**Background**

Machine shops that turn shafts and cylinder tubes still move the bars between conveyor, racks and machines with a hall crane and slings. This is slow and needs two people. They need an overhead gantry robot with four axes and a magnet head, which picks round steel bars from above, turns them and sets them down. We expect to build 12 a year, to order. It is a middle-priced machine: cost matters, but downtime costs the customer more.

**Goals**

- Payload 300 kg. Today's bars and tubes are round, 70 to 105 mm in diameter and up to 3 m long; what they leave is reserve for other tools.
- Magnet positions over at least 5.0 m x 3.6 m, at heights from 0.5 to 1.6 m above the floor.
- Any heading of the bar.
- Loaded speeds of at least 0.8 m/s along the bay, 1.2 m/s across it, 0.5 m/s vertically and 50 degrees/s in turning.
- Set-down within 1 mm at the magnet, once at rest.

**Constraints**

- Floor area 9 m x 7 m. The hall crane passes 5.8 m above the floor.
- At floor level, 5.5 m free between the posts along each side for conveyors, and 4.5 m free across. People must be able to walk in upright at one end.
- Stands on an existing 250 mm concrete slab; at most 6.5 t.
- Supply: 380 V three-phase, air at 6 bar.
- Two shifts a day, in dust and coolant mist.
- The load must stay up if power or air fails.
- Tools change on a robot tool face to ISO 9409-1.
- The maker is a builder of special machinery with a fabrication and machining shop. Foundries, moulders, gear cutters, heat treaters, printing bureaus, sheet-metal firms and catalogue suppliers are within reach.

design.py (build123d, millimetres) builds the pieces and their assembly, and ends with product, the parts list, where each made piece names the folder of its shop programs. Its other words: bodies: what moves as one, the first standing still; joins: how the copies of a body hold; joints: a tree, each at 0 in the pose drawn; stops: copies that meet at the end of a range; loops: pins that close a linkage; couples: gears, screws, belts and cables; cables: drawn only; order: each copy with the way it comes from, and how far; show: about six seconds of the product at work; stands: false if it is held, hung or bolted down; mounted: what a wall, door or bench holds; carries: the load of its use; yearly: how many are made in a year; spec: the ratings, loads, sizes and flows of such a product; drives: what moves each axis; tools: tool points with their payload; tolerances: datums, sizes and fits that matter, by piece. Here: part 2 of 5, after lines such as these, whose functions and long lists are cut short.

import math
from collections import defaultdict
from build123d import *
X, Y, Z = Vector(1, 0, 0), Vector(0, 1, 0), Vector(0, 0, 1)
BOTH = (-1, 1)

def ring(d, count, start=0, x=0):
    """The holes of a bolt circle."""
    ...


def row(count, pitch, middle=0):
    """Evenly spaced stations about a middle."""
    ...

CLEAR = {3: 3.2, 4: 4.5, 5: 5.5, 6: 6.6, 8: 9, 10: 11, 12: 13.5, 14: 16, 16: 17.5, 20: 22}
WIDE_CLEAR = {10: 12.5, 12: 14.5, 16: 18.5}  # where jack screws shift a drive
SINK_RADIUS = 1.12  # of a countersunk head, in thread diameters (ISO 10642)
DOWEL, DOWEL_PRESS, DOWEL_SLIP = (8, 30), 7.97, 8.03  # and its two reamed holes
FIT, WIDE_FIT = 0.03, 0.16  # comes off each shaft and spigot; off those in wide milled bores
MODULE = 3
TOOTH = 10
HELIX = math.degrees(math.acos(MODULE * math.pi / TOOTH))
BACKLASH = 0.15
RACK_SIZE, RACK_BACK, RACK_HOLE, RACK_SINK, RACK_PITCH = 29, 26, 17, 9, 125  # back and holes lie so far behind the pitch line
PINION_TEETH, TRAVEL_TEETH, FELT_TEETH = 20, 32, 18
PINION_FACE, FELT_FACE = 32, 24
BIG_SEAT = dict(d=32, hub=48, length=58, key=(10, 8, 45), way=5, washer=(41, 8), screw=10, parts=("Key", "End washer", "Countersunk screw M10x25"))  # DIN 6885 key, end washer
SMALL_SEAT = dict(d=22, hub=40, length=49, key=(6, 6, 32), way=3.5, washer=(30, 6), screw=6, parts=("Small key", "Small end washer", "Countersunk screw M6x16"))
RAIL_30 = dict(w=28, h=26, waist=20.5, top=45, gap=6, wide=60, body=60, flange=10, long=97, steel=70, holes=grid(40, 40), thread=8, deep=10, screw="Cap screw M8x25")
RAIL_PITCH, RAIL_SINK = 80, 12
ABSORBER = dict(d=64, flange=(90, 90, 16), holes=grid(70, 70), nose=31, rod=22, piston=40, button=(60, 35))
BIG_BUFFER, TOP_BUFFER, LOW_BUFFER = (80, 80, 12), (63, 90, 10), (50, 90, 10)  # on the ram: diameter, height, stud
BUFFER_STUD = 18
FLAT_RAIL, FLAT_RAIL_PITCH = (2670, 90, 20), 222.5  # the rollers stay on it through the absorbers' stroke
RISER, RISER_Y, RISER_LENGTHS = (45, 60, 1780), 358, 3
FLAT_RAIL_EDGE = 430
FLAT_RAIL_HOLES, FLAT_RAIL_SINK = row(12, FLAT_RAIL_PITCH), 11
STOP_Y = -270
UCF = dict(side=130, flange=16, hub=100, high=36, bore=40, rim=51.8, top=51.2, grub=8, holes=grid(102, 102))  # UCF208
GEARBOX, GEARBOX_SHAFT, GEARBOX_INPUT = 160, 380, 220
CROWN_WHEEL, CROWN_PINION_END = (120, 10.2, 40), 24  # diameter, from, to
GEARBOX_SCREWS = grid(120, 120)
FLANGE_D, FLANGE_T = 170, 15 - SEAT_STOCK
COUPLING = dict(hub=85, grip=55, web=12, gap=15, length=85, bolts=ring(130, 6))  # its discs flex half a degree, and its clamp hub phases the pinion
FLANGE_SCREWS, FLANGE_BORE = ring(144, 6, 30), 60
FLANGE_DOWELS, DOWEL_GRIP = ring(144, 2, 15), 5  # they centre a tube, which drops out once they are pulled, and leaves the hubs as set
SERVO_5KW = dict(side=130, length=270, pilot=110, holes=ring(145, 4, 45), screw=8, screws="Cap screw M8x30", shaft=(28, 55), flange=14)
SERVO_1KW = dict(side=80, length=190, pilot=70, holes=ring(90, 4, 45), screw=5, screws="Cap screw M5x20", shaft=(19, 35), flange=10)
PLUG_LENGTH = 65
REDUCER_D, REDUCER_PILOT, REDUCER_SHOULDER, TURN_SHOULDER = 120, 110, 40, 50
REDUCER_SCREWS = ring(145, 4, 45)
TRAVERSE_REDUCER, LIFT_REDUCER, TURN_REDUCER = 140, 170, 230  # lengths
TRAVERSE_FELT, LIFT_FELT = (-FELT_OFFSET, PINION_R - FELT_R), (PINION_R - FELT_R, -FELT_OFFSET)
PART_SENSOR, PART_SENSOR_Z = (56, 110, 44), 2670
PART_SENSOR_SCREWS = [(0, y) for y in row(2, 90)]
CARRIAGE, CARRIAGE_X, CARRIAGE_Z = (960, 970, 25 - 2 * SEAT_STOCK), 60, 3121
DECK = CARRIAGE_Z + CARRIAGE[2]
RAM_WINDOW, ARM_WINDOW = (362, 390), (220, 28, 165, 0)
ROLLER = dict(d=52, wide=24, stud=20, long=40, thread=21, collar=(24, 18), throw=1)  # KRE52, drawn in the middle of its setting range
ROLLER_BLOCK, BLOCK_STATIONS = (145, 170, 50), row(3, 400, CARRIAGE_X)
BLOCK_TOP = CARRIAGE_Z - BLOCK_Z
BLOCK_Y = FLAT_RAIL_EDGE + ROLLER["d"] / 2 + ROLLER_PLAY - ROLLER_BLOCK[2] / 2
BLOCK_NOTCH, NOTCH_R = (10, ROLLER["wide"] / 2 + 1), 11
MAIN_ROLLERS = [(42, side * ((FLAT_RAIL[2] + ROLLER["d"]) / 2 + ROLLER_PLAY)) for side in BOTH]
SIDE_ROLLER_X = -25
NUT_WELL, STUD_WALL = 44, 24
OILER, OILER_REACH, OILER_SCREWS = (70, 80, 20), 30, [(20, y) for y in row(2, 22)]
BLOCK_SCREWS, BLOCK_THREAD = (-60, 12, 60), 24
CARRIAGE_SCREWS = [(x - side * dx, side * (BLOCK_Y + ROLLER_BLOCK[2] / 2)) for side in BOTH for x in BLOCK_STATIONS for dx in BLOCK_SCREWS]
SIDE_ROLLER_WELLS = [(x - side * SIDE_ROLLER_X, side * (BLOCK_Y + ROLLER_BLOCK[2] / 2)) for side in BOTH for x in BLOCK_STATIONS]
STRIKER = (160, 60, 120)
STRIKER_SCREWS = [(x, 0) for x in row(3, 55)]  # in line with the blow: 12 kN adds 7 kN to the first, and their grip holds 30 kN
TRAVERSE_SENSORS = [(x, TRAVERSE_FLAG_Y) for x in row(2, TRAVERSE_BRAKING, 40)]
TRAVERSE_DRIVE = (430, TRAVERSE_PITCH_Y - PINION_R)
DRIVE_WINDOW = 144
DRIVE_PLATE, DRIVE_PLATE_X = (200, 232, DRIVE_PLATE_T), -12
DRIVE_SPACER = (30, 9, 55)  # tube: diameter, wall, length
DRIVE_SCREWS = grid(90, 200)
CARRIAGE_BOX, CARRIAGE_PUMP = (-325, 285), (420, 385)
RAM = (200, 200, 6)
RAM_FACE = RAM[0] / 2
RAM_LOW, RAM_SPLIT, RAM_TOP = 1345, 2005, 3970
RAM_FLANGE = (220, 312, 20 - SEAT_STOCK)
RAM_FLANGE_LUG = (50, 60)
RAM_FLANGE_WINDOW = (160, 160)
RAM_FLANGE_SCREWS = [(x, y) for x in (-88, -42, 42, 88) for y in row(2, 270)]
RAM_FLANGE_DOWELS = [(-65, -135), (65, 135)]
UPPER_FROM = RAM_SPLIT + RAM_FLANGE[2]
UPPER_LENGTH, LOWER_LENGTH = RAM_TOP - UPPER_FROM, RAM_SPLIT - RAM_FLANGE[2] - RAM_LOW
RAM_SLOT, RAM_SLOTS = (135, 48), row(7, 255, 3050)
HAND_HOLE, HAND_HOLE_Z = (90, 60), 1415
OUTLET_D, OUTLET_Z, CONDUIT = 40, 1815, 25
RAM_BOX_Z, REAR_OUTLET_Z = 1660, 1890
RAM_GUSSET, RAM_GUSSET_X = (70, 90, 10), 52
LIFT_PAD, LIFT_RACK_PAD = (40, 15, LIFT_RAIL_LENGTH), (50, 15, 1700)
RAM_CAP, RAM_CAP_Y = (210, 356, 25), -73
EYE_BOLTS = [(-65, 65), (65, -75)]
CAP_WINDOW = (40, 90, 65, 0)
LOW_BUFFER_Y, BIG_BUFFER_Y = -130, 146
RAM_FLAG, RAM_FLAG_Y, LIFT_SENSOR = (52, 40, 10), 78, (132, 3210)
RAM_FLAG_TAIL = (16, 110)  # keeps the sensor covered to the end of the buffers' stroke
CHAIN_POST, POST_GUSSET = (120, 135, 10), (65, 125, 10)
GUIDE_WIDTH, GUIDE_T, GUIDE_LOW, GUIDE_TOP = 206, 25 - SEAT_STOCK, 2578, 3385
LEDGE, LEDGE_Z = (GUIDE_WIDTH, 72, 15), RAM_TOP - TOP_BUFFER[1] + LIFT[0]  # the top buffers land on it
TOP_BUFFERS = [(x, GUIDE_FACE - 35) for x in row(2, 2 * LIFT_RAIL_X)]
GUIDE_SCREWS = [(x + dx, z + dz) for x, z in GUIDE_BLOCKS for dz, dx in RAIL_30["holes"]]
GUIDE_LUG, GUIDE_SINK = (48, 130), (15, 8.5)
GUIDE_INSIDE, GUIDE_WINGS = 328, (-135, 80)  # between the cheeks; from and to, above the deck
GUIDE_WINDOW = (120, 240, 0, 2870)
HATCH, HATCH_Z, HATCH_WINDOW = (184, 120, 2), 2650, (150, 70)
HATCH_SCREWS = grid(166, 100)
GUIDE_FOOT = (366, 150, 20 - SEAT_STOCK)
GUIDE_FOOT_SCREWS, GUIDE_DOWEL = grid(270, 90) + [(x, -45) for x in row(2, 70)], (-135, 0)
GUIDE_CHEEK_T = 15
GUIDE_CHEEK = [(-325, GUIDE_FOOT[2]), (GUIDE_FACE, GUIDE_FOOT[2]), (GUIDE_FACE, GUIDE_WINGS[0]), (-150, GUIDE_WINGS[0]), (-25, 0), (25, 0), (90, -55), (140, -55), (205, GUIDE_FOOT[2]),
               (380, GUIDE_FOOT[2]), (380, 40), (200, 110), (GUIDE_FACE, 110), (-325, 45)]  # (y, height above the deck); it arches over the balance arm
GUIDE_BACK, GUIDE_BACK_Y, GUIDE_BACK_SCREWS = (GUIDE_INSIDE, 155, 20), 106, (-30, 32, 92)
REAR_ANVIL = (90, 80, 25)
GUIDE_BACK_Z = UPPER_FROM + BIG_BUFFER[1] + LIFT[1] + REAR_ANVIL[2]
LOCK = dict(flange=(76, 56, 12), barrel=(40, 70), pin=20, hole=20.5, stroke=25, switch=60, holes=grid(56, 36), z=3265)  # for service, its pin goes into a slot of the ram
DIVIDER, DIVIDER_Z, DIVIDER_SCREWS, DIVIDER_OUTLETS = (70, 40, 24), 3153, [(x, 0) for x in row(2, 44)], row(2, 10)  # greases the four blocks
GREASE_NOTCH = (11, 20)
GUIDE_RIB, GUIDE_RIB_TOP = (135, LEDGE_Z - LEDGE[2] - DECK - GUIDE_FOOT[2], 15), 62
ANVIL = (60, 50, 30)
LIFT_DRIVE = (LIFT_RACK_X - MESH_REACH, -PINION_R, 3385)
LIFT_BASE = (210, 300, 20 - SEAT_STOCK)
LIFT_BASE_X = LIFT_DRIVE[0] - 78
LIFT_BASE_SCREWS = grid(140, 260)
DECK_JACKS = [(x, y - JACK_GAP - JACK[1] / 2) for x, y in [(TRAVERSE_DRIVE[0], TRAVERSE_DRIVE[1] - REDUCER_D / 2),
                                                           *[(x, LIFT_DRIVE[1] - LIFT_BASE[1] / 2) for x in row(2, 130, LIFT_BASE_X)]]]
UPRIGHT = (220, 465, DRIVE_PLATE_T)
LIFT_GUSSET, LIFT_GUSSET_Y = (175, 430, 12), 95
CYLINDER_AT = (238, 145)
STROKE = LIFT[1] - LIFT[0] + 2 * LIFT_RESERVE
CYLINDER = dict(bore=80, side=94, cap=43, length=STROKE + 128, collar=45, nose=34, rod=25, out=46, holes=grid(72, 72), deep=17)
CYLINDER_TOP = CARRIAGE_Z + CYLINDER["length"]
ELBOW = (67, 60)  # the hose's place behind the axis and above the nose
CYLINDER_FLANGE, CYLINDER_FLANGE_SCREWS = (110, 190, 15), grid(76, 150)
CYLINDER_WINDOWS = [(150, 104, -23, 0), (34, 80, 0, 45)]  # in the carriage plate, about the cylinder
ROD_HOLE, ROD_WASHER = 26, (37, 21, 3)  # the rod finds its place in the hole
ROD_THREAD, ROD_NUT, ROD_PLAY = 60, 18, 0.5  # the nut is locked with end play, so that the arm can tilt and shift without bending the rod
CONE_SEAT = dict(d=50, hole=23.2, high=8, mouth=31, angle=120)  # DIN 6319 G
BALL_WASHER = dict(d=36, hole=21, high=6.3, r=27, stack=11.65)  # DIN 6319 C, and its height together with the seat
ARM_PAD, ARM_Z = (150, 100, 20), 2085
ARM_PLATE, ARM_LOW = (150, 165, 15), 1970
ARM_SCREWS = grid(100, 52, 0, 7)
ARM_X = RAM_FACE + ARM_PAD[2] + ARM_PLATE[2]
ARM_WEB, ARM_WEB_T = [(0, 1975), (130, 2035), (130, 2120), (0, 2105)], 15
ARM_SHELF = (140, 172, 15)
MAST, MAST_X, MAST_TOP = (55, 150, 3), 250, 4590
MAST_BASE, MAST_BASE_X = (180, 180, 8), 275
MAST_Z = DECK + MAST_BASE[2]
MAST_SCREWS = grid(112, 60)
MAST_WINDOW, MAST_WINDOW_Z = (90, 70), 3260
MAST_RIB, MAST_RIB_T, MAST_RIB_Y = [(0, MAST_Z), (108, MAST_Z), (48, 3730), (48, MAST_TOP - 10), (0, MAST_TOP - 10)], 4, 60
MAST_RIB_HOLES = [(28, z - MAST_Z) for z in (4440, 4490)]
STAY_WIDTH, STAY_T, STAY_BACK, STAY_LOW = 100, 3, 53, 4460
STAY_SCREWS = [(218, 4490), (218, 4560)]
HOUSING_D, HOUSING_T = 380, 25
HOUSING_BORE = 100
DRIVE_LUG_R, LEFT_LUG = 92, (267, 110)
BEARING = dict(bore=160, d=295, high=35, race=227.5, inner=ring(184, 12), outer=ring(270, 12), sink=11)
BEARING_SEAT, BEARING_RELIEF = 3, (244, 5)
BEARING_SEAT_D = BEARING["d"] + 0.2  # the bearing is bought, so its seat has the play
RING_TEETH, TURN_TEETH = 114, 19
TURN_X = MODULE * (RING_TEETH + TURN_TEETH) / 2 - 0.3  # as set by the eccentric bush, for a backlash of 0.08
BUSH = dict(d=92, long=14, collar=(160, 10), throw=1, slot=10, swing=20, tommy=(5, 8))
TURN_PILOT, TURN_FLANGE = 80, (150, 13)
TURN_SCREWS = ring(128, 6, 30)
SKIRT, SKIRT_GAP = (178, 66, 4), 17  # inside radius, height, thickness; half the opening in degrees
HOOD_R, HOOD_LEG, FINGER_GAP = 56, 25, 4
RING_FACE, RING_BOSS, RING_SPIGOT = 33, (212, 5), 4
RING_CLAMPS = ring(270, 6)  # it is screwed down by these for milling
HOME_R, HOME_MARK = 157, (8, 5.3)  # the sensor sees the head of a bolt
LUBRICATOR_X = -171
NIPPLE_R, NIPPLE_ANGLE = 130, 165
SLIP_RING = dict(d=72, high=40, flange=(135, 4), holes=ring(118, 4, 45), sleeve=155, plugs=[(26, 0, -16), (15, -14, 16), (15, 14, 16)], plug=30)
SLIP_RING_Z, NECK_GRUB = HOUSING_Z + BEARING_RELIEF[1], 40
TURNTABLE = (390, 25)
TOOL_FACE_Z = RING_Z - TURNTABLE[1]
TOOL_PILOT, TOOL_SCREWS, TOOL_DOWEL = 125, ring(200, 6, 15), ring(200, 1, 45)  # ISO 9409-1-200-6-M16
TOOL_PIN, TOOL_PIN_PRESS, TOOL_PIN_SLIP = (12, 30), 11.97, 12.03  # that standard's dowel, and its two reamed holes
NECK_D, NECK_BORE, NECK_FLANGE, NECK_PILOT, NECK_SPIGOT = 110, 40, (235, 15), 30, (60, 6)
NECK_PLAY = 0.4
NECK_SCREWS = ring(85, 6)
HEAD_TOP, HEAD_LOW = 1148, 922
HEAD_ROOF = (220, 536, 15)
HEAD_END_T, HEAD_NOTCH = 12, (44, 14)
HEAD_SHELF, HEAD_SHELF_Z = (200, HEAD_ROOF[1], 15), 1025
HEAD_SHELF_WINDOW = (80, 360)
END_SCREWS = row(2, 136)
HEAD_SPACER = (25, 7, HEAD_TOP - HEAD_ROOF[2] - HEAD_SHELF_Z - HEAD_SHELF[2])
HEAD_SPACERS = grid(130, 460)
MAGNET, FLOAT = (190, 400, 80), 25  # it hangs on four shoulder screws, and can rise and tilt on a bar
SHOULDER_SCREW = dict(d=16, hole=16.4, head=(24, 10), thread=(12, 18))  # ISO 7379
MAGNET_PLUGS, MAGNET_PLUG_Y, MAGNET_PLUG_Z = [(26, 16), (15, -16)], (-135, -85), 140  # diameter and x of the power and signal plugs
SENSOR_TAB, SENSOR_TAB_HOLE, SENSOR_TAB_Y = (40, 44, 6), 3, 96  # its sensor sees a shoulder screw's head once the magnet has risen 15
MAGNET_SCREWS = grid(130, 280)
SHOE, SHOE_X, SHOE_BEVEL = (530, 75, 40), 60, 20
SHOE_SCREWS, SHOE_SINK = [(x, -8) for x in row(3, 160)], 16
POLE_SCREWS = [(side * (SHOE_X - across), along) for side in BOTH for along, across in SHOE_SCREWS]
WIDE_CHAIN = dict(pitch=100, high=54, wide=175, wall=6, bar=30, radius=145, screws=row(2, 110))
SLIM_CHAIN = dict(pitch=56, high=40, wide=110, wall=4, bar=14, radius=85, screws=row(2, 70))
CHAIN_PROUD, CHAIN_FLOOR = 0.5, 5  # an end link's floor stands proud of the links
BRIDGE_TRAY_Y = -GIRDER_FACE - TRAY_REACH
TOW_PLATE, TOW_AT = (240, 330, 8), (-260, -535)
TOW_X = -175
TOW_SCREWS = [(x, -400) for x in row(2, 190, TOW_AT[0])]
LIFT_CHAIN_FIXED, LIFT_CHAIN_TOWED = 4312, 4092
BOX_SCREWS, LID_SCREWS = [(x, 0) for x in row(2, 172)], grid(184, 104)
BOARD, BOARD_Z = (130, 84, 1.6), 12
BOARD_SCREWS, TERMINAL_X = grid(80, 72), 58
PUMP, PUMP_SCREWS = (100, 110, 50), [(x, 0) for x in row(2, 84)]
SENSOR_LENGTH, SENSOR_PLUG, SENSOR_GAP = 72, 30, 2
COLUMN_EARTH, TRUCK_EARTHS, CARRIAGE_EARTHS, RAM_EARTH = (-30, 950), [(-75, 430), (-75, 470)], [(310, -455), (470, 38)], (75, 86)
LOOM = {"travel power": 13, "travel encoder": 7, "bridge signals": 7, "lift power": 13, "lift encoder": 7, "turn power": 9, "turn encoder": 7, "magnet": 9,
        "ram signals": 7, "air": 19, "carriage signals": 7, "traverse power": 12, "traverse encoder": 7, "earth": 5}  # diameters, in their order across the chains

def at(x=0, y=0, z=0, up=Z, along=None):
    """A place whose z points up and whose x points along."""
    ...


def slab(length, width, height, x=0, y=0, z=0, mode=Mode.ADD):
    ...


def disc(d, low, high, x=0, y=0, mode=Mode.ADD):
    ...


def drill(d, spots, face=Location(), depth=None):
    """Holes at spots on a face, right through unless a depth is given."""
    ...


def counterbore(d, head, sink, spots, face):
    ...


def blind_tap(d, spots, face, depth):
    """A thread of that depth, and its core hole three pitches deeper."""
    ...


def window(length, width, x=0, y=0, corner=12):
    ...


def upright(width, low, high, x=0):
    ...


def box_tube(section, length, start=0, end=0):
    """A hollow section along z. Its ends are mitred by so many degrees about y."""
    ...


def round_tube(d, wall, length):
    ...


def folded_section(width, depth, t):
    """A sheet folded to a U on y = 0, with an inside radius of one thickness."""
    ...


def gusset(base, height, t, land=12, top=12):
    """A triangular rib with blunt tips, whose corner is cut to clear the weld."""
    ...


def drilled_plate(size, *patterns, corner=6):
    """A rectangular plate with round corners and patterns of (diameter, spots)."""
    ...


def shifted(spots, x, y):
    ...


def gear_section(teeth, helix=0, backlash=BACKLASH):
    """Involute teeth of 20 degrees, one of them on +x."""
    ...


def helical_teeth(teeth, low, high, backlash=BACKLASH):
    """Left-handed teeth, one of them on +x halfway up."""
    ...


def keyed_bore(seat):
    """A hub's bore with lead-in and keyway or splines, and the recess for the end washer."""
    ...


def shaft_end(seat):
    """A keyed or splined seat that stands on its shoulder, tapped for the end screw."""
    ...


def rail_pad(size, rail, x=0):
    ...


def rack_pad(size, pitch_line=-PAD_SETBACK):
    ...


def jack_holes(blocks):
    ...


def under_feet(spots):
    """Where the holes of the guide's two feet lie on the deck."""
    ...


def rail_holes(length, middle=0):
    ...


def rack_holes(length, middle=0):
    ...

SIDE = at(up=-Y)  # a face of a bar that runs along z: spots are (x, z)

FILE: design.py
# ================================================================ Carriage


def make_carriage_plate():
    with BuildPart() as plate:
        with BuildSketch():
            with Locations((CARRIAGE_X, 0)):
                RectangleRounded(*CARRIAGE[:2], 6)
            window(*RAM_WINDOW, corner=8)
            window(*ARM_WINDOW)
            window(DRIVE_WINDOW, DRIVE_WINDOW, *TRAVERSE_DRIVE)
            for length, width, x, y in CYLINDER_WINDOWS:
                window(length, width, CYLINDER_AT[0] + x, CYLINDER_AT[1] + y)
        extrude(amount=CARRIAGE[2])
        drill(CLEAR[12], CARRIAGE_SCREWS)
        drill(NUT_WELL, SIDE_ROLLER_WELLS)  # the side rollers are set and locked through these
        drill(WIDE_CLEAR[10], shifted(DRIVE_SCREWS, *TRAVERSE_DRIVE))
        drill(CLEAR[10], shifted([TRAVERSE_FELT], *TRAVERSE_DRIVE))  # grease line
        drill(16, under_feet(GUIDE_FOOT_SCREWS) + shifted(LIFT_BASE_SCREWS, LIFT_BASE_X, LIFT_DRIVE[1]) + shifted(STRIKER_SCREWS, CARRIAGE_X, STOP_Y))
        drill(DOWEL_PRESS, under_feet([GUIDE_DOWEL]))
        drill(8, jack_holes(DECK_JACKS))
        drill(12, TRAVERSE_SENSORS)
        drill(10, shifted(MAST_SCREWS, MAST_BASE_X, 0) + TOW_SCREWS + shifted(CYLINDER_FLANGE_SCREWS, *CYLINDER_AT))
        drill(6, shifted(PUMP_SCREWS, *CARRIAGE_PUMP) + CARRIAGE_EARTHS)
        drill(5, shifted([(y, x) for x, y in BOX_SCREWS], *CARRIAGE_BOX))
    return plate.part


OILER_FACE = at(ROLLER_BLOCK[0] / 2, up=X, along=Z)


def make_roller_block():
    length, height, thick = ROLLER_BLOCK
    top = at(0, BLOCK_TOP, thick / 2, Y)
    with BuildPart() as block:
        with BuildSketch():
            upright(length, BLOCK_TOP - height, BLOCK_TOP)
            window(length, height, BLOCK_NOTCH[0] - length / 2, BLOCK_NOTCH[1] - height / 2, corner=NOTCH_R)
        extrude(amount=thick)
        counterbore(ROLLER["collar"][0], NUT_WELL, thick - STUD_WALL, MAIN_ROLLERS, at(z=thick))
        counterbore(ROLLER["collar"][0], NUT_WELL, BLOCK_TOP - BLOCK_NOTCH[1] - STUD_WALL, [(SIDE_ROLLER_X, 0)], top)
        blind_tap(12, [(x, 0) for x in BLOCK_SCREWS], top, BLOCK_THREAD)
        blind_tap(6, OILER_SCREWS, OILER_FACE, 12)
    return block.part


def make_striker():
    with BuildPart() as striker:
        slab(*STRIKER)
        drill(CLEAR[16], STRIKER_SCREWS)
    return striker.part


def make_drive_plate():
    with BuildPart() as plate:
        with BuildSketch():
            with Locations((DRIVE_PLATE_X, 0)):
                RectangleRounded(*DRIVE_PLATE[:2], 15)
        extrude(amount=DRIVE_PLATE[2])
        Hole(REDUCER_PILOT / 2)
        drill(CLEAR[8], REDUCER_SCREWS)
        drill(10, DRIVE_SCREWS + [TRAVERSE_FELT])
    return plate.part


def make_drive_spacer():
    return round_tube(*DRIVE_SPACER)


def make_tow_plate():
    heads = [(x, y) for x, y in CARRIAGE_SCREWS if y < 0 and abs(x - TOW_AT[0]) < TOW_PLATE[0] / 2]
    chain = [(TOW_X, BRIDGE_TRAY_Y + y) for y in WIDE_CHAIN["screws"]]
    return drilled_plate(TOW_PLATE, *[(d, shifted(spots, -TOW_AT[0], -TOW_AT[1])) for d, spots in ((22, heads), (CLEAR[10], TOW_SCREWS), (6, chain))])


def make_guide_plate():
    with BuildPart() as plate:
        with BuildSketch() as outline:
            upright(GUIDE_WIDTH, GUIDE_LOW - DECK, GUIDE_TOP - DECK)
            chamfer(outline.vertices().group_by(Axis.Y)[-1], 10)
            upright(GUIDE_LUG[0], GUIDE_LOW - DECK, GUIDE_LOW + GUIDE_LUG[1] - DECK, -(GUIDE_WIDTH + GUIDE_LUG[0]) / 2)
            upright(GUIDE_INSIDE, *GUIDE_WINGS)
            window(*HATCH_WINDOW, y=HATCH_Z - DECK)
            window(*GUIDE_WINDOW[:3], GUIDE_WINDOW[3] - DECK)
        extrude(amount=GUIDE_T)
        counterbore(CLEAR[8], *GUIDE_SINK, shifted(GUIDE_SCREWS, 0, -DECK), at(z=GUIDE_T))
        drill(5, shifted(HATCH_SCREWS, 0, HATCH_Z - DECK))
    return plate.part


def make_guide_foot():
    return drilled_plate(GUIDE_FOOT, (CLEAR[16], GUIDE_FOOT_SCREWS), (DOWEL_SLIP, [GUIDE_DOWEL]))


def make_guide_rib():
    return gusset(*GUIDE_RIB, top=GUIDE_RIB_TOP)


def make_guide_ledge():
    return drilled_plate(LEDGE)


def make_guide_cheek():
    """Countersunk from both faces, it serves left and right."""
    with BuildPart() as cheek:
        with BuildSketch():
            Polygon(*GUIDE_CHEEK, align=None)
        extrude(amount=GUIDE_CHEEK_T)
        with Locations(*[at(GUIDE_BACK_Y + GUIDE_BACK[2] / 2, y, z, way * Z) for y in GUIDE_BACK_SCREWS for way, z in zip(BOTH, (0, GUIDE_CHEEK_T))]):
            CounterSinkHole(CLEAR[10] / 2, SINK_RADIUS * 10, counter_sink_angle=90)
    return cheek.part


def make_guide_back():
    (width, height, t), low, lock = GUIDE_BACK, GUIDE_BACK_Z - DECK, LOCK["z"] - DECK
    with BuildPart() as wall:
        with BuildSketch():
            upright(width, low, low + height)
            upright(LOCK["flange"][0] + 8, low, lock + LOCK["flange"][1] / 2 + 4)
            for side in BOTH:
                window(2 * GREASE_NOTCH[0], GREASE_NOTCH[1], side * width / 2, DIVIDER_Z - DECK, corner=3)
        extrude(amount=t)
        drill(LOCK["hole"], [(0, lock)])
        drill(8, shifted(LOCK["holes"], 0, lock))
        drill(12, shifted([LIFT_SENSOR], 0, -DECK))
        drill(6, shifted(DIVIDER_SCREWS, 0, DIVIDER_Z - DECK))
        for side in BOTH:
            blind_tap(10, [(z, 0) for z in GUIDE_BACK_SCREWS], at(side * width / 2, 0, t / 2, side * X), 18)
    return wall.part


def make_rear_buffer_lug():
    return drilled_plate(REAR_ANVIL)


def make_buffer_lug():
    with BuildPart() as lug:
        slab(*ANVIL)
    return lug.part


def make_hatch():
    return drilled_plate(HATCH, (CLEAR[5], HATCH_SCREWS))


def make_lift_base():
    return drilled_plate(LIFT_BASE, (WIDE_CLEAR[16], LIFT_BASE_SCREWS))


def make_lift_upright():
    low = DECK + LIFT_BASE[2] - LIFT_DRIVE[2]
    with BuildPart() as plate:
        with BuildSketch():
            upright(UPRIGHT[0], low, low + UPRIGHT[1])
        extrude(amount=UPRIGHT[2])
        Hole(REDUCER_PILOT / 2)
        drill(CLEAR[8], REDUCER_SCREWS)
        drill(10, [LIFT_FELT])
    return plate.part


def make_lift_gusset():
    return gusset(*LIFT_GUSSET)


def make_cylinder_flange():
    return drilled_plate(CYLINDER_FLANGE, (CYLINDER["collar"] + 1, [(0, 0)]), (CLEAR[10], CYLINDER["holes"] + CYLINDER_FLANGE_SCREWS))


def make_mast_base():
    return drilled_plate(MAST_BASE, (CLEAR[10], MAST_SCREWS))


def mast_holes():
    """Those in the web as (along, across), and those in the rear flange as (along, height)."""
    return [(LIFT_CHAIN_FIXED - MAST_Z, y) for y in SLIM_CHAIN["screws"]], [(z - MAST_Z, MAST_X - x) for x, z in STAY_SCREWS]


def make_mast():
    depth, width, t = MAST
    web, flange = mast_holes()
    with BuildPart() as mast:
        extrude(Plane.YZ * folded_section(width, depth, t), MAST_TOP - MAST_Z)
        with BuildSketch():
            with Locations((MAST_WINDOW_Z - MAST_Z, 0)):
                RectangleRounded(MAST_WINDOW[1], MAST_WINDOW[0], 12)
        extrude(amount=t, mode=Mode.SUBTRACT)
        drill(CLEAR[6], web)
        drill(CLEAR[6], flange, at(y=width / 2, up=-Y), t)
    return mast.part


def make_mast_rib():
    with BuildPart() as rib:
        with BuildSketch():
            Polygon(*shifted(MAST_RIB, 0, -MAST_Z), align=None)
        extrude(amount=MAST_RIB_T)
        drill(CLEAR[12], MAST_RIB_HOLES)
    return rib.part


def make_cylinder_stay():
    """It lies on the cylinder's top and is folded down to the mast."""
    reach, t = CYLINDER_AT[1] - MAST[1] / 2, STAY_T
    top = CYLINDER_TOP
    with BuildPart() as stay:
        with BuildSketch(Plane.YZ) as section:
            Polygon((STAY_BACK, 0), (STAY_BACK, t), (-reach, t), (-reach, STAY_LOW - top), (t - reach, STAY_LOW - top), (t - reach, 0), align=None)
            fillet(section.vertices().sort_by_distance((-reach, t, 0))[0], 2 * t)
            fillet(section.vertices().sort_by_distance((t - reach, 0, 0))[0], t)
        extrude(amount=STAY_WIDTH / 2, both=True)
        drill(CLEAR[10], CYLINDER["holes"])
        drill(CLEAR[6], shifted(STAY_SCREWS, -CYLINDER_AT[0], -top), SIDE)
    return stay.part


# ================================================================ Ram


def make_upper_ram():
    with BuildPart() as ram:
        add(box_tube(RAM, UPPER_LENGTH))
        with BuildSketch(Plane.XZ):
            with Locations(*[(0, z - UPPER_FROM) for z in RAM_SLOTS]):
                SlotOverall(*RAM_SLOT, rotation=90)
        extrude(amount=RAM_FACE, both=True, mode=Mode.SUBTRACT)
    return ram.part


def make_lower_ram():
    with BuildPart() as ram:
        add(box_tube(RAM, LOWER_LENGTH))
        with BuildSketch(Plane.XZ):
            with Locations((0, HAND_HOLE_Z - RAM_LOW)):
                SlotOverall(*HAND_HOLE, rotation=90)
        extrude(amount=RAM_FACE, both=True, mode=Mode.SUBTRACT)
        drill(OUTLET_D, [(0, OUTLET_Z - RAM_LOW)], at(RAM_FACE, up=X), RAM[2])
        back = at(0, RAM_FACE, -RAM_LOW, -Y)
        drill(OUTLET_D, [(0, REAR_OUTLET_Z)], back, RAM[2])
        drill(5, [(0, RAM_BOX_Z + x) for x, _ in BOX_SCREWS], back, RAM[2])
    return ram.part


def make_upper_flange():
    with BuildPart() as flange:
        with BuildSketch():
            RectangleRounded(*RAM_FLANGE[:2], 10)
            with Locations((-RAM_FLANGE[0] / 2, 0)):
                RectangleRounded(2 * RAM_FLANGE_LUG[0], RAM_FLANGE_LUG[1], 10)
            with Locations((0, BIG_BUFFER_Y)):
                Circle(BIG_BUFFER[0] / 2)
            window(*RAM_FLANGE_WINDOW)
        extrude(amount=RAM_FLANGE[2])
        drill(12, RAM_FLANGE_SCREWS)
        drill(LOW_BUFFER[2], [(0, LOW_BUFFER_Y)])
        drill(BIG_BUFFER[2], [(0, BIG_BUFFER_Y)])
        drill(DOWEL_PRESS, RAM_FLANGE_DOWELS)
    return flange.part


def make_lower_flange():
    with BuildPart() as flange:
        with BuildSketch():
            RectangleRounded(*RAM_FLANGE[:2], 10)
            window(*RAM_FLANGE_WINDOW)
        extrude(amount=RAM_FLANGE[2])
        drill(CLEAR[12], RAM_FLANGE_SCREWS)
        drill(DOWEL_SLIP, RAM_FLANGE_DOWELS)
    return flange.part


def make_lift_rail_pad():
    return rail_pad(LIFT_PAD, RAIL_30)


def make_lift_rack_pad():
    return rack_pad(LIFT_RACK_PAD)


def make_ram_cap():
    with BuildPart() as cap:
        with BuildSketch():
            with Locations((0, RAM_CAP_Y)):
                RectangleRounded(*RAM_CAP[:2], 12)
            window(*CAP_WINDOW)
        extrude(amount=RAM_CAP[2])
        drill(TOP_BUFFER[2], TOP_BUFFERS)
        drill(16, EYE_BOLTS)
        drill(6, [RAM_EARTH])
    return cap.part


def make_chain_post():
    height = LIFT_CHAIN_TOWED - RAM_TOP - RAM_CAP[2] - CHAIN_POST[1] / 2
    return drilled_plate(CHAIN_POST, (6, [(y, height) for y in SLIM_CHAIN["screws"]]))


def make_post_rib():
    return drilled_plate(POST_GUSSET)


def make_ram_flag():
    with BuildPart() as flag:
        with BuildSketch():
            RectangleRounded(*RAM_FLAG[:2], 3)
            upright(RAM_FLAG_TAIL[0], 0, RAM_FLAG_TAIL[1] - RAM_FLAG[1] / 2, LIFT_SENSOR[0] - RAM_FACE - RAM_FLAG[0] / 2)
        extrude(amount=RAM_FLAG[2])
    return flag.part


def make_ram_gusset():
    return gusset(*RAM_GUSSET)


def make_arm_pad():
    return drilled_plate(ARM_PAD, (12, ARM_SCREWS))


def make_arm_plate():
    with BuildPart() as plate:
        with BuildSketch():
            upright(ARM_PLATE[0], ARM_LOW - ARM_Z, ARM_LOW + ARM_PLATE[1] - ARM_Z)
        extrude(amount=ARM_PLATE[2])
        drill(CLEAR[12], ARM_SCREWS)
    return plate.part


def make_arm_web():
    with BuildPart() as web:
        with BuildSketch():
            Polygon(*shifted(ARM_WEB, 0, -ARM_Z), align=None)
        extrude(amount=ARM_WEB_T)
    return web.part


def make_arm_shelf():
    rod = (CYLINDER_AT[0] - ARM_X - ARM_SHELF[0] / 2, CYLINDER_AT[1] - (ARM_WEB_T + ARM_SHELF[1]) / 2)
    return drilled_plate(ARM_SHELF, (ROD_HOLE, [rod]))


# ================================================================ Rotary flange and head


def make_housing_plate():
    with BuildPart() as plate:
        with BuildSketch():
            Circle(HOUSING_D / 2)
            SlotCenterPoint((TURN_X / 2, 0), (TURN_X, 0), 2 * DRIVE_LUG_R)
            with Locations((-LEFT_LUG[0] / 2, 0)):
                RectangleRounded(*LEFT_LUG, 25)
        extrude(amount=HOUSING_T)
        Hole(HOUSING_BORE / 2)
        disc(BEARING_SEAT_D, 0, BEARING_SEAT, mode=Mode.SUBTRACT)
        disc(BEARING_RELIEF[0], 0, BEARING_RELIEF[1], mode=Mode.SUBTRACT)
        drill(BUSH["d"], [(TURN_X, BUSH["throw"])])
        drill(6, ring(2 * NIPPLE_R, 1, NIPPLE_ANGLE))
        drill(5, SLIP_RING["holes"])
        drill(10, BEARING["outer"] + [(LUBRICATOR_X, 0)])
        drill(8, shifted(TURN_SCREWS, TURN_X, 0))
        drill(12, [(0, HOME_R)])
    return plate.part


def make_eccentric_bush():
    """Turned by a tommy bar under the reducer's flange, it moves the pinion 0.34 into or out of mesh."""
    (d, t), throw = BUSH["collar"], BUSH["throw"]
    with BuildPart() as bush:
        disc(BUSH["d"] - FIT, -BUSH["long"], 0)
        chamfer(bush.edges().sort_by(Axis.Z)[0], 1)
        disc(d, 0, t)
        drill(TURN_PILOT, [(0, -throw)])
        with BuildSketch():
            for x, y in TURN_SCREWS:
                with BuildLine(mode=Mode.PRIVATE):
                    arc = CenterArc((0, -throw), math.hypot(x, y), math.degrees(math.atan2(y, x)) - BUSH["swing"], 2 * BUSH["swing"])
                SlotArc(arc, BUSH["slot"])
        extrude(amount=t, mode=Mode.SUBTRACT)
        drill(BUSH["tommy"][0], [(0, t / 2)], at(d / 2, up=X), BUSH["tommy"][1])
    return bush.part


def make_skirt():
    radius, height, t = SKIRT
    with BuildPart() as skirt:
        with BuildSketch(Plane.XZ):
            upright(t, 0, height, radius + t / 2)
        revolve(axis=Axis.Z, revolution_arc=360 - 2 * SKIRT_GAP)
    return skirt.part


def make_pinion_hood():
    _, height, t = SKIRT
    with BuildPart() as hood:
        with BuildSketch():
            SlotCenterPoint((-HOOD_LEG, 0), (0, 0), 2 * (HOOD_R + t))
            SlotCenterPoint((-HOOD_LEG, 0), (0, 0), 2 * HOOD_R, mode=Mode.SUBTRACT)
        extrude(amount=height)
        split(bisect_by=Plane.YZ.offset(-HOOD_LEG))
    return hood.part


def make_hood_floor():
    """It keeps fingers from the pinion"""
    with BuildPart() as floor:
        with BuildSketch():
            SlotCenterPoint((-HOOD_LEG, 0), (0, 0), 2 * HOOD_R + SKIRT[2])
            with Locations((-TURN_X, 0)):
                Circle(TURNTABLE[0] / 2 + FINGER_GAP, mode=Mode.SUBTRACT)
        extrude(amount=SKIRT[2])
    return floor.part


def make_ring_gear():
    with BuildPart() as gear:
        extrude(gear_section(RING_TEETH), RING_FACE, dir=Z)
        disc(RING_BOSS[0], RING_FACE, RING_FACE + RING_BOSS[1])
        disc(BEARING["bore"] - WIDE_FIT, RING_FACE, RING_FACE + RING_BOSS[1] + RING_SPIGOT)
        Hole(TOOL_PILOT / 2)
        drill(CLEAR[10], BEARING["inner"])
        drill(CLEAR[6], RING_CLAMPS)
        drill(HOME_MARK[0], [(0, HOME_R)])
    return gear.part


def make_turn_pinion():
    length = SMALL_SEAT["length"]
    with BuildPart() as pinion:
        extrude(Pos(0, 0, length - PINION_FACE) * gear_section(TURN_TEETH), PINION_FACE, dir=Z)
        disc(SMALL_SEAT["hub"], 0, length - PINION_FACE)
        keyed_bore(SMALL_SEAT)
    return pinion.part


def make_turntable():
    """Its tool face is on top."""
    with BuildPart() as table:
        disc(TURNTABLE[0], 0, TURNTABLE[1])
        Hole(TOOL_PILOT / 2)
        counterbore(CLEAR[10], 18, BEARING["sink"], BEARING["inner"], at(z=TURNTABLE[1]))
        drill(16, TOOL_SCREWS)
        drill(TOOL_PIN_PRESS, TOOL_DOWEL)
    return table.part


def make_neck():
    """The tool face is z = 0, and the head hangs toward +z."""
    length = TOOL_FACE_Z - HEAD_TOP
    with BuildPart() as neck:
        disc(TOOL_PILOT - WIDE_FIT, -NECK_PILOT, 0)
        disc(NECK_D, 0, length)
        disc(NECK_SPIGOT[0] - FIT, length, length + NECK_SPIGOT[1])
        ends = neck.edges().filter_by(GeomType.CIRCLE).sort_by(Axis.Z)
        chamfer([ends[0], ends[-1]], 1)
        Hole(NECK_BORE / 2)
        blind_tap(10, NECK_SCREWS, at(z=length), 24)
        drill(8, [(0, NECK_GRUB)], at(y=-NECK_D / 2, up=-Y), NECK_D / 2)
    return neck.part


def make_neck_flange():
    """The neck hangs in it by the shoulder of its pilot."""
    with BuildPart() as flange:
        disc(NECK_FLANGE[0], 0, NECK_FLANGE[1])
        Hole((NECK_D + NECK_PLAY) / 2)
        drill(CLEAR[16], TOOL_SCREWS)
        drill(TOOL_PIN_SLIP, TOOL_DOWEL)
    return flange.part


def make_head_roof():
    with BuildPart() as roof:
        slab(*HEAD_ROOF)
        Hole(NECK_SPIGOT[0] / 2)
        drill(CLEAR[10], NECK_SCREWS + HEAD_SPACERS)
    return roof.part


def make_head_end():
    with BuildPart() as end:
        with BuildSketch():
            upright(HEAD_ROOF[0], 0, HEAD_TOP - HEAD_LOW)
            Polygon((-HEAD_NOTCH[0] / 2, 0), (HEAD_NOTCH[0] / 2, 0), (0, HEAD_NOTCH[1]), align=None, mode=Mode.SUBTRACT)
        extrude(amount=HEAD_END_T)
        drill(CLEAR[6], [(x, HEAD_SHELF_Z + HEAD_SHELF[2] / 2 - HEAD_LOW) for x in END_SCREWS])
    return end.part


def make_head_shelf():
    with BuildPart() as shelf:
        with BuildSketch():
            Rectangle(*HEAD_SHELF[:2])
            window(*HEAD_SHELF_WINDOW)
        extrude(amount=HEAD_SHELF[2])
        drill(SHOULDER_SCREW["hole"], MAGNET_SCREWS)
        drill(10, HEAD_SPACERS)
        for side in BOTH:
            blind_tap(6, [(x, 0) for x in END_SCREWS], at(0, side * HEAD_SHELF[1] / 2, HEAD_SHELF[2] / 2, side * Y), 16)
    return shelf.part


def make_sensor_tab():
    return drilled_plate(SENSOR_TAB, (12, [(0, SENSOR_TAB_HOLE)]), corner=3)


def make_head_spacer():
    return round_tube(*HEAD_SPACER)


def make_pole_shoe():
    """Its working face is on top."""
    with BuildPart() as shoe:
        slab(*SHOE)
        chamfer(shoe.edges().filter_by(Axis.X).group_by(Axis.Z)[-1].sort_by(Axis.Y)[-1], SHOE_BEVEL)
        counterbore(CLEAR[10], 18, SHOE_SINK, SHOE_SCREWS, at(z=SHOE[2]))
    return shoe.part


def make_sensor_board():
    return drilled_plate(BOARD, (CLEAR[3], BOARD_SCREWS), corner=3)


# ================================================================ Bought units


def rail_section(rail, play=0):
    w, n, h = rail["w"] / 2 + play, rail["waist"] / 2 + play, rail["h"]
    half = [(w, 0), (w, 0.45 * h), (n, 0.58 * h), (n, 0.68 * h), (w, 0.8 * h), (w, h - 1 + play), (w - 1, h + play)]
    with BuildSketch() as section:
        Polygon(*half, *[(-y, z) for y, z in reversed(half)], align=None)
    return Plane.YZ * section.sketch


def make_profile_rail(rail, length):
    with BuildPart() as bar:
        extrude(Pos(-length / 2) * rail_section(rail), length)
        counterbore(9, 14, RAIL_SINK, [(x, 0) for x in rail_holes(length)], at(z=rail["h"]))
    return bar.part


def make_rail_block(rail):
    height = rail["top"] - rail["gap"]
    with BuildPart() as block:
        slab(rail["steel"], rail["body"], height, z=rail["gap"])
        slab(rail["steel"], rail["wide"], rail["flange"], z=rail["top"] - rail["flange"])
        slab(rail["long"], rail["body"] - 2, height - 2, z=rail["gap"])  # end caps with wipers
        extrude(Pos(-rail["long"] / 2) * rail_section(rail, 0.05), rail["long"], mode=Mode.SUBTRACT)
        drill(rail["thread"], rail["holes"], at(z=rail["top"]), rail["deep"])
    return block.part

def make_flat_rail():
    with BuildPart() as rail:
        slab(*FLAT_RAIL, y=FLAT_RAIL_EDGE - RISER_Y - FLAT_RAIL[1] / 2)
        counterbore(CLEAR[10], 18, FLAT_RAIL_SINK, [(x, 0) for x in FLAT_RAIL_HOLES], at(z=FLAT_RAIL[2]))
    return rail.part


def make_rack(length):
    """Right-handed, along x, with its pitch line on z = 0 and a gap at x = 0. The lengths of a matched run are drawn as one."""
    slant, flank = math.tan(math.radians(HELIX)), math.tan(math.radians(20)) / math.cos(math.radians(HELIX))
    root, tip = -1.25 * MODULE, MODULE
    tooth = [(TOOTH / 2 + side * (TOOTH / 4 - BACKLASH / 2 - z * flank), z) for side, z in ((-1, root), (-1, tip), (1, tip), (1, root))]
    teeth = [(k * TOOTH + x, z) for k in range(length // TOOTH) for x, z in tooth]
    with BuildPart() as rack:
        with BuildSketch(Plane(at(slant * RACK_SIZE / 2 - length / 2, RACK_SIZE / 2, 0, -Y))):
            Polygon((0, root), (0, -RACK_BACK), (length, -RACK_BACK), (length, root), *reversed(teeth), align=None)
        extrude(amount=RACK_SIZE * math.hypot(1, slant), dir=Vector(-slant, -1, 0).normalized())
        counterbore(10, 15, RACK_SINK, [(x, RACK_HOLE) for x in rack_holes(length)], at(y=RACK_SIZE / 2, up=Y))
    return rack.part


def hexagon(flats, low, high, mode=Mode.ADD):
    with BuildSketch(Plane.XY.offset(low)) as section:
        RegularPolygon(flats / math.sqrt(3), 6)
    extrude(section.sketch, high - low, mode=mode)


def make_track_roller():
    """Its eccentric collar points to +z from the face that it seats on. The tyre turns on needles, but is drawn with the stud"""
    with BuildPart() as roller:
        disc(ROLLER["d"], -1 - ROLLER["wide"], -1)
        chamfer(roller.edges().filter_by(GeomType.CIRCLE), 1)
        disc(36, -1, 0)
        disc(ROLLER["collar"][0], 0, ROLLER["collar"][1], x=-ROLLER["throw"])
        disc(ROLLER["stud"], 0, ROLLER["long"])
        hexagon(10, -1 - ROLLER["wide"], 5 - ROLLER["wide"], Mode.SUBTRACT)
        hexagon(10, ROLLER["long"] - 6, ROLLER["long"], Mode.SUBTRACT)
    return roller.part


def make_rail_oiler():
    """Its felt wipes and oils the three running faces of a flat rail."""
    with BuildPart() as oiler:
        slab(*OILER, x=OILER[0] / 2 - OILER_REACH)
        slab(OILER[0], FLAT_RAIL[2] + 0.1, OILER[2], x=FLAT_RAIL_EDGE - BLOCK_Y - OILER[0] / 2 + 0.05, mode=Mode.SUBTRACT)
        drill(CLEAR[6], OILER_SCREWS)
    return oiler.part


def absorber_reach(size):
    """From the back of its flange to the face of its button."""
    return ABSORBER["nose"] + size[0] + ABSORBER["button"][1]


def make_absorber(size):
    stroke, tail = size
    with BuildPart() as case:
        disc(ABSORBER["d"], -tail, ABSORBER["nose"])
        chamfer(case.edges().filter_by(GeomType.CIRCLE), 2)
        add(drilled_plate(ABSORBER["flange"], (CLEAR[10], ABSORBER["holes"])))
        disc(ABSORBER["piston"] + 0.1, -stroke - 20, 0, mode=Mode.SUBTRACT)
        disc(ABSORBER["rod"] + 0.1, 0, ABSORBER["nose"], mode=Mode.SUBTRACT)
    return case.part


def make_absorber_rod(size):
    with BuildPart() as rod:
        disc(ABSORBER["button"][0], ABSORBER["nose"] + size[0], absorber_reach(size))
        fillet(rod.edges().sort_by(Axis.Z)[-1], 4)
        disc(ABSORBER["rod"], 0, absorber_reach(size))
        disc(ABSORBER["piston"], -20, 0)
    return rod.part


def make_coupling_hub():
    grip = COUPLING["grip"]
    with BuildPart() as hub:
        disc(COUPLING["hub"], 0, grip)
        slab(COUPLING["hub"] / 2, 2, grip - COUPLING["web"], x=COUPLING["hub"] / 4, mode=Mode.SUBTRACT)
        with Locations(*[at(31, 0, z, Y) for z in (11, 31)]):  # two screws across the slit
            disc(10, -20, 20)
            disc(16, 20, 36)
        disc(FLANGE_D, grip - COUPLING["web"], grip)
        Hole(UCF["bore"] / 2)
        drill(12, COUPLING["bolts"][::2])
    return hub.part


def make_disc_pack():
    """Spring steel leaves, bolted through bushes to hub and flange in turn."""
    low, high = COUPLING["grip"], COUPLING["grip"] + COUPLING["gap"]
    with BuildPart() as pack:
        disc(FLANGE_D - 10, low + 6, high - 6)
        Hole(50)
        for to_hub, to_flange in zip(COUPLING["bolts"][::2], COUPLING["bolts"][1::2]):
            disc(24, low, high - 2, *to_hub)
            disc(12, low - COUPLING["web"], low, *to_hub)
            disc(20, low - COUPLING["web"] - 10, low - COUPLING["web"], *to_hub)
            disc(24, low + 2, high, *to_flange)
            disc(12, high, COUPLING["length"] - 1, *to_flange)
    return pack.part


def make_coupling_flange():
    with BuildPart() as flange:
        disc(FLANGE_D, COUPLING["grip"] + COUPLING["gap"], COUPLING["length"])
        Hole(FLANGE_BORE / 2)
        drill(12, COUPLING["bolts"][1::2])
        drill(10, FLANGE_SCREWS)
        drill(DOWEL_SLIP, FLANGE_DOWELS)
    return flange.part


def make_lock_housing():
    d, length = LOCK["barrel"]
    with BuildPart() as housing:
        add(drilled_plate(LOCK["flange"], (CLEAR[8], LOCK["holes"])))
        disc(d, 0, length)
        with Locations(at(0, 0, LOCK["switch"], X)):
            disc(12, 0, d)  # position switch and its plug
        Hole(LOCK["pin"] / 2 + 0.05)
        disc(LOCK["pin"] + 8.1, 15, 25 + LOCK["stroke"], mode=Mode.SUBTRACT)
    return housing.part


def make_lock_pin():
    """Drawn back, flush with the inside of the guide."""
    knob = LOCK["barrel"][1] + LOCK["stroke"] + 3
    with BuildPart() as pin:
        disc(40, knob, knob + 22)
        fillet(pin.edges().filter_by(GeomType.CIRCLE), 6)
        disc(LOCK["pin"], -GUIDE_BACK[2], knob)
        chamfer(pin.edges().sort_by(Axis.Z)[0], 2)
        disc(LOCK["pin"] + 8, 15 + LOCK["stroke"], 25 + LOCK["stroke"])
    return pin.part


def make_grease_divider():
    return drilled_plate(DIVIDER, (CLEAR[6], DIVIDER_SCREWS), corner=2)


def make_grease_nipple():
    with BuildPart() as nipple:
        disc(6.5, 6, 10.5)
        fillet(nipple.edges().filter_by(GeomType.CIRCLE), 1.5)
        disc(4.5, 0, 8)
        hexagon(7, 0, 3)
        disc(6, -5.5, 0)
        Hole(1)
    return nipple.part


def make_slip_ring():
    high = SLIP_RING["high"]
    with BuildPart() as stator:
        disc(SLIP_RING["d"], -high, high)
        disc(SLIP_RING["flange"][0], -SLIP_RING["flange"][1], 0)
        for d, x, y in SLIP_RING["plugs"]:
            disc(d, high, high + SLIP_RING["plug"], x, y)
        drill(CLEAR[5], SLIP_RING["holes"])
        disc(NECK_BORE, -high, 0, mode=Mode.SUBTRACT)
        disc(NECK_BORE + 10.1, 4.9 - high, high - 4.9, mode=Mode.SUBTRACT)
    return stator.part


def make_slip_ring_rotor():
    """Its leads leave through the flexible sleeve by which the neck drives it."""
    high = SLIP_RING["high"]
    with BuildPart() as rotor:
        disc(NECK_BORE - 0.1, -SLIP_RING["sleeve"], 0)
        chamfer(rotor.edges().sort_by(Axis.Z)[0], 1)
        disc(NECK_BORE + 10, 5 - high, high - 5)
        disc(NECK_BORE - 10, -SLIP_RING["sleeve"], -high, mode=Mode.SUBTRACT)
    return rotor.part


def make_shoulder_screw():
    (head, high), (thread, long), shoulder = SHOULDER_SCREW["head"], SHOULDER_SCREW["thread"], HEAD_SHELF[2] + FLOAT
    with BuildPart() as screw:
        disc(head, shoulder, shoulder + high)
        disc(SHOULDER_SCREW["d"], 0, shoulder)
        disc(thread, -long, 0)
        hexagon(8, shoulder + high - 6.6, shoulder + high, Mode.SUBTRACT)
    return screw.part


def plug_spots(servo):
    """The power plug and the encoder plug."""
    return [(side * servo["side"] / 6, servo["side"] / 2 + 20) for side in BOTH]


def make_servo_case(servo):
    side, length, flange, shaft = servo["side"], servo["length"], servo["flange"], servo["shaft"][0]
    with BuildPart() as case:
        with BuildSketch():
            RectangleRounded(side, side, 6)
        extrude(amount=-flange)
        for inset, back in ((0, 0.6 * length), (3, length - 35)):  # stator, brake
            with BuildSketch() as body:
                Rectangle(side - inset, side - inset)
                chamfer(body.vertices(), 0.32 * side)
            extrude(amount=-back)
        disc(0.75 * side, -length, 0)  # encoder
        fillet(case.edges().group_by(Axis.Z)[0], 5)
        disc(servo["pilot"] - FIT, 0, 4)
        for (x, y), d in zip(plug_spots(servo), (24, 18)):
            slab(d, 24, 26, x, y - 12, 42 - length)
            disc(d + 2, 5 - length, 5 + PLUG_LENGTH - length, x, y)
        drill(CLEAR[servo["screw"]], servo["holes"])
        disc(shaft + 2.1, 12 - length, 4, mode=Mode.SUBTRACT)
        disc(0.55 * side + 1, -0.6 * length, -30, mode=Mode.SUBTRACT)
        disc(0.7 * side + 1, 49 - length, 59 - length, mode=Mode.SUBTRACT)
        disc(0.5 * side + 1, 19 - length, 23 - length, mode=Mode.SUBTRACT)
    return case.part


def make_servo_rotor(servo):
    side, length, (shaft, reach) = servo["side"], servo["length"], servo["shaft"]
    with BuildPart() as rotor:
        disc(shaft, 0, reach)
        chamfer(rotor.edges().sort_by(Axis.Z)[-1], 1)
        disc(shaft + 2, 12.1 - length, 5)
        disc(0.55 * side, 0.1 - 0.6 * length, -30.1)  # magnets
        disc(0.7 * side, 50 - length, 58 - length)  # brake disc
        disc(0.5 * side, 20 - length, 22 - length)  # code disc
    return rotor.part


def motor_adapter(servo):
    """A reducer's back end: the motor's shaft enters along +z."""
    with BuildPart() as adapter:
        with BuildSketch():
            RectangleRounded(servo["side"], servo["side"], 6)
        extrude(amount=40)
        disc(servo["pilot"], 0, 5, mode=Mode.SUBTRACT)
        drill(servo["screw"], servo["holes"], depth=20)
    return adapter.part


def make_input_shaft(servo, reach=100):
    """The clamp hub for the motor's shaft, and the sun gear."""
    shaft, length = servo["shaft"]
    with BuildPart() as hub:
        disc(shaft + 17.9, 12, 74.9)
        disc(shaft + 24, 60.1, 69.9)
        disc(20, 12, reach)
        disc(shaft, 12, length + 2, mode=Mode.SUBTRACT)
    return hub.part


def input_room(servo, reach=100):
    with BuildPart() as room:
        disc(servo["shaft"][0] + 18, 0, 75)
        disc(servo["shaft"][0] + 25, 60, 70)
        disc(22, 0, reach)
    return room.part


def make_reducer_case(length):
    with BuildPart() as case:
        with BuildSketch():
            RectangleRounded(SERVO_5KW["side"], SERVO_5KW["side"], 8)
        extrude(amount=-18)
        disc(REDUCER_D, 30 - length, 0)
        disc(REDUCER_PILOT - FIT, 0, 18)
        chamfer(case.edges().sort_by(Axis.Z)[-1], 1)
        disc(72, 0, REDUCER_SHOULDER - 2)
        with Locations((0, 0, -length)):
            add(motor_adapter(SERVO_5KW))
            add(input_room(SERVO_5KW), mode=Mode.SUBTRACT)
        drill(8, REDUCER_SCREWS, depth=18)
        disc(BIG_SEAT["d"] + 10.1, -20, REDUCER_SHOULDER, mode=Mode.SUBTRACT)
        disc(3 * BIG_SEAT["d"] + 2, 82 - length, -20, mode=Mode.SUBTRACT)
    return case.part


def make_turn_reducer_case():
    with BuildPart() as case:
        disc(105, 55 - TURN_REDUCER, 0)
        chamfer(case.edges().sort_by(Axis.Z)[0], 10)
        disc(76, 38 - TURN_REDUCER, 0)
        disc(TURN_FLANGE[0], -TURN_FLANGE[1], 0)
        disc(TURN_PILOT - FIT, 0, 18)
        chamfer(case.edges().sort_by(Axis.Z)[-1], 1)
        disc(52, 0, TURN_SHOULDER - 2)
        with Locations((0, 0, -TURN_REDUCER)):
            add(motor_adapter(SERVO_1KW))
            add(input_room(SERVO_1KW), mode=Mode.SUBTRACT)
        drill(CLEAR[8], TURN_SCREWS, depth=TURN_FLANGE[1])
        disc(SMALL_SEAT["d"] + 10.1, -20, TURN_SHOULDER, mode=Mode.SUBTRACT)
        disc(3 * SMALL_SEAT["d"] + 2, 82 - TURN_REDUCER, -20, mode=Mode.SUBTRACT)
    return case.part


def make_planet_carrier(length, seat, shoulder=REDUCER_SHOULDER):
    d = seat["d"] if seat["key"] else seat["spline"][1]
    with BuildPart() as carrier:
        disc(3 * d, 82.1 - length, -20.1)
        disc(d + 10, -21, shoulder)
        disc(22, 82 - length, 101 - length, mode=Mode.SUBTRACT)
        with Locations((0, 0, shoulder)):
            add(shaft_end(seat))
    return carrier.part


GEARBOX_BACK = at(GEARBOX_INPUT, up=-X, along=Z)
GEARBOX_FOOT = at(y=-GEARBOX / 2, up=-Y)


def make_gearbox_case():
    """Its output lies on z, its motor on +x."""
    with BuildPart() as case:
        Box(GEARBOX, GEARBOX, GEARBOX)
        chamfer(case.edges(), 4)
        disc(110, -GEARBOX / 2 - 18, GEARBOX / 2 + 18)
        with Locations(GEARBOX_BACK):
            disc(120, 30, GEARBOX_INPUT)
            add(motor_adapter(SERVO_5KW))
            add(input_room(SERVO_5KW, GEARBOX_INPUT), mode=Mode.SUBTRACT)
        Hole(UCF["bore"] / 2 + 0.05)
        disc(CROWN_WHEEL[0] + 2, CROWN_WHEEL[1] - 0.1, CROWN_WHEEL[2] + 0.1, mode=Mode.SUBTRACT)
        drill(12, GEARBOX_SCREWS, GEARBOX_FOOT, 30)
    return case.part


def make_gearbox_shaft():
    with BuildPart() as shaft:
        disc(UCF["bore"], -GEARBOX_SHAFT / 2, GEARBOX_SHAFT / 2)
        chamfer(shaft.edges().filter_by(GeomType.CIRCLE), 1)
        disc(*CROWN_WHEEL)
    return shaft.part


def make_key(seat):
    width, height, length = seat["key"]
    with BuildPart() as key:
        with BuildSketch():
            SlotOverall(length - 0.2, width)
        extrude(amount=height)
    return key.part


def make_bearing_housing():
    with BuildPart() as housing:
        disc(UCF["hub"], 0, UCF["high"])
        fillet(housing.edges().sort_by(Axis.Z)[-1], 8)
        with BuildSketch():
            RectangleRounded(UCF["side"], UCF["side"], 14)
        extrude(amount=UCF["flange"])
        Hole(UCF["rim"] / 2 + 0.05)
        disc(68, 11, 31, mode=Mode.SUBTRACT)
        drill(CLEAR[14], UCF["holes"])
    return housing.part


GRUBS = [Rot(0, 0, turn) * at((UCF["bore"] - FIT) / 2 + UCF["grub"], 0, UCF["top"] - UCF["grub"], X) for turn in (-60, 60)]


def make_bearing_insert():
    with BuildPart() as insert:
        disc(UCF["rim"], 2, UCF["top"])
        disc(67.9, 11.05, 30.95)
        Hole(UCF["bore"] / 2)
        for grub in GRUBS:
            drill(UCF["grub"], [(0, 0)], grub, UCF["grub"] + 2)
    return insert.part


def make_felt_axle(reach):
    with BuildPart() as axle:
        disc(10, -14, 0)
        hexagon(19, 0, reach - FELT_FACE / 2 - 0.1)
        disc(12, 0, reach + FELT_FACE / 2 + 1)
        disc(18, reach + FELT_FACE / 2 + 0.1, reach + FELT_FACE / 2 + 1.5)
        disc(4, -14, reach, mode=Mode.SUBTRACT)
        drill(3, [(0, reach)], SIDE)
    return axle.part


def make_felt_pinion():
    with BuildPart() as wheel:
        add(helical_teeth(FELT_TEETH, -FELT_FACE / 2, FELT_FACE / 2))
        Hole(6.05)
    return wheel.part


def make_slewing_ring(outer):
    """One ring of the crossed roller bearing. The rollers are drawn as a ridge on the inner ring."""
    race, high = BEARING["race"] / 2 + (0.05 if outer else 0), BEARING["high"]
    edge = BEARING["d" if outer else "bore"] / 2
    with BuildPart() as half:
        with BuildSketch(Plane.XZ):
            Polygon((edge, 0), (edge, high), (race, high), (race, high / 2 + 9), (race + 9, high / 2), (race, high / 2 - 9), (race, 0), align=None)
        revolve(axis=Axis.Z)
        if outer:
            counterbore(CLEAR[10], 17.5, BEARING["sink"], BEARING["outer"], at(up=-Z))
            port = Rot(0, 0, NIPPLE_ANGLE) * Pos(NIPPLE_R, 0, high / 2)  # the grease way, from the top face to the race
            with Locations(port):
                disc(4, -3, high / 2, mode=Mode.SUBTRACT)
            with Locations(port * at(up=-X)):
                disc(3, 0, NIPPLE_R - race, mode=Mode.SUBTRACT)
        else:
            drill(10, BEARING["inner"])
    return half.part


def make_cylinder_barrel():
    side, cap, length = CYLINDER["side"], CYLINDER["cap"], CYLINDER["length"]
    with BuildPart() as barrel:
        with BuildSketch():
            RectangleRounded(side - 3, side - 3, 11)
            with PolarLocations(side / 2 - 1.5, 4):
                Rectangle(6, 5, mode=Mode.SUBTRACT)  # sensor slots
        extrude(amount=length)
        with BuildSketch(Plane.XY, Plane.XY.offset(length - cap)):
            RectangleRounded(side, side, 9)
        extrude(amount=cap)
        disc(CYLINDER["collar"], -CYLINDER["nose"], 0)
        disc(26, cap / 2 - 14, ELBOW[1], y=ELBOW[0])
        with Locations(at(0, side / 2, cap / 2, Y), at(0, side / 2, length - cap / 2, Y)):  # G3/8: hose elbow below, silencer above
            disc(22, 0, 20)
            disc(12, -20, 20, mode=Mode.SUBTRACT)
        disc(LOOM["air"], cap / 2 - 8, ELBOW[1], y=ELBOW[0], mode=Mode.SUBTRACT)
        disc(CYLINDER["bore"] - 20, 14, length - 14, mode=Mode.SUBTRACT)
        disc(CYLINDER["bore"], cap, length - cap, mode=Mode.SUBTRACT)
        disc(CYLINDER["rod"] + 0.1, -CYLINDER["nose"], cap, mode=Mode.SUBTRACT)
        for z in (0, length):
            drill(10, CYLINDER["holes"], at(z=z), CYLINDER["deep"])
    return barrel.part


def make_piston_rod():
    piston = STROKE + CYLINDER["out"] + CYLINDER["cap"]
    with BuildPart() as rod:
        disc(20, -ROD_THREAD, 0)
        disc(CYLINDER["rod"], 0, piston)
        disc(CYLINDER["bore"] - 0.1, piston, piston + CYLINDER["length"] - STROKE - 2 * CYLINDER["cap"])
    return rod.part


def make_conical_seat():
    with BuildPart() as seat:
        disc(CONE_SEAT["d"], 0, CONE_SEAT["high"])
        with Locations(at(z=CONE_SEAT["high"])):
            CounterSinkHole(CONE_SEAT["hole"] / 2, CONE_SEAT["mouth"] / 2, counter_sink_angle=CONE_SEAT["angle"])
    return seat.part


def make_spherical_washer():
    """Its flat face is at the zero, and its ball face below."""
    r, bore, high = BALL_WASHER["r"], BALL_WASHER["hole"] / 2, BALL_WASHER["high"]
    with BuildPart() as washer:
        disc(BALL_WASHER["d"], -r, 0)
        with Locations(at(z=math.sqrt(r**2 - bore**2) - high)):
            Sphere(r, mode=Mode.INTERSECT)
        Hole(bore)
    return washer.part


def make_buffer_plate(size):
    with BuildPart() as plate:
        disc(size[0], 0, 3)
        disc(size[2], -BUFFER_STUD, 0)
    return plate.part


def make_buffer(size):
    with BuildPart() as buffer:
        disc(size[0], 3, size[1])
        fillet(buffer.edges().sort_by(Axis.Z)[-1], size[0] / 8)
    return buffer.part


def make_chain_link(chain, end=False):
    """Outer cheeks with eyes at x = 0, inner cheeks with pins one pitch on. The chain bends toward +z."""
    pitch, high, wide, wall = (chain[key] for key in ("pitch", "high", "wide", "wall"))
    with BuildPart() as link:
        for x, y in ((0, wide / 2), (pitch, wide / 2 - wall - 0.2)):
            with BuildSketch(Plane.XZ.offset(-y)):
                with Locations((x, 0)):
                    Circle(high / 2)
                with Locations((x / 2 + pitch / 4, 0)):
                    Rectangle(pitch / 2, high)
                Circle(high / 6 + 0.1, mode=Mode.SUBTRACT)
            extrude(amount=wall)
        slab(pitch - high - 6, 2 * wall + 0.2, high, pitch / 2, wide / 2 - wall - 0.1, -high / 2)
        with Locations(at(pitch, wide / 2, 0, -Y)):
            disc(high / 3, 1, wall + 1)
        mirror(about=Plane.XZ)
        if end:
            slab(chain["bar"], wide - 2 * wall - 1, CHAIN_FLOOR, pitch / 2, 0, -high / 2 - CHAIN_PROUD)
            for y in row(int(wide / 12) - 2, 12):  # the comb to which the cables are tied
                slab(chain["bar"] + high / 2, 6, CHAIN_FLOOR - 1, pitch / 2, y, -high / 2)
            drill(CLEAR[6], [(pitch / 2, y) for y in chain["screws"]])
        else:
            for z in (-high / 2, high / 2 - wall):
                slab(chain["bar"], wide - 2 * wall - 1, wall, pitch / 2, 0, z)
    return link.part


def make_magnet():
    with BuildPart() as magnet:
        slab(*MAGNET)
        fillet(magnet.edges().filter_by(Axis.Z), 10)
        for d, x in MAGNET_PLUGS:  # keyed angle sockets with their plugs
            slab(d + 2, d + 2, MAGNET_PLUG_Z + d / 2 + 1, x, MAGNET_PLUG_Y[0])
            with Locations(at(x, 0, MAGNET_PLUG_Z, Y)):
                disc(d, *MAGNET_PLUG_Y)
        drill(12, MAGNET_SCREWS, at(z=MAGNET[2]), 25)
        drill(10, POLE_SCREWS, depth=20)
    return magnet.part


def make_proximity_switch():
    with BuildPart() as switch:
        disc(12, 0, SENSOR_LENGTH)
        disc(10, 0, SENSOR_LENGTH + SENSOR_PLUG)
    return switch.part


def make_part_sensor():
    return drilled_plate(PART_SENSOR, (CLEAR[5], PART_SENSOR_SCREWS))


def make_lubricator():
    with BuildPart() as pot:
        disc(50, 12, 185)
        fillet(pot.edges().filter_by(GeomType.CIRCLE), 6)
        hexagon(22, 0, 12)
        disc(32, 185, 215)
        disc(10, -15, 0)
    return pot.part
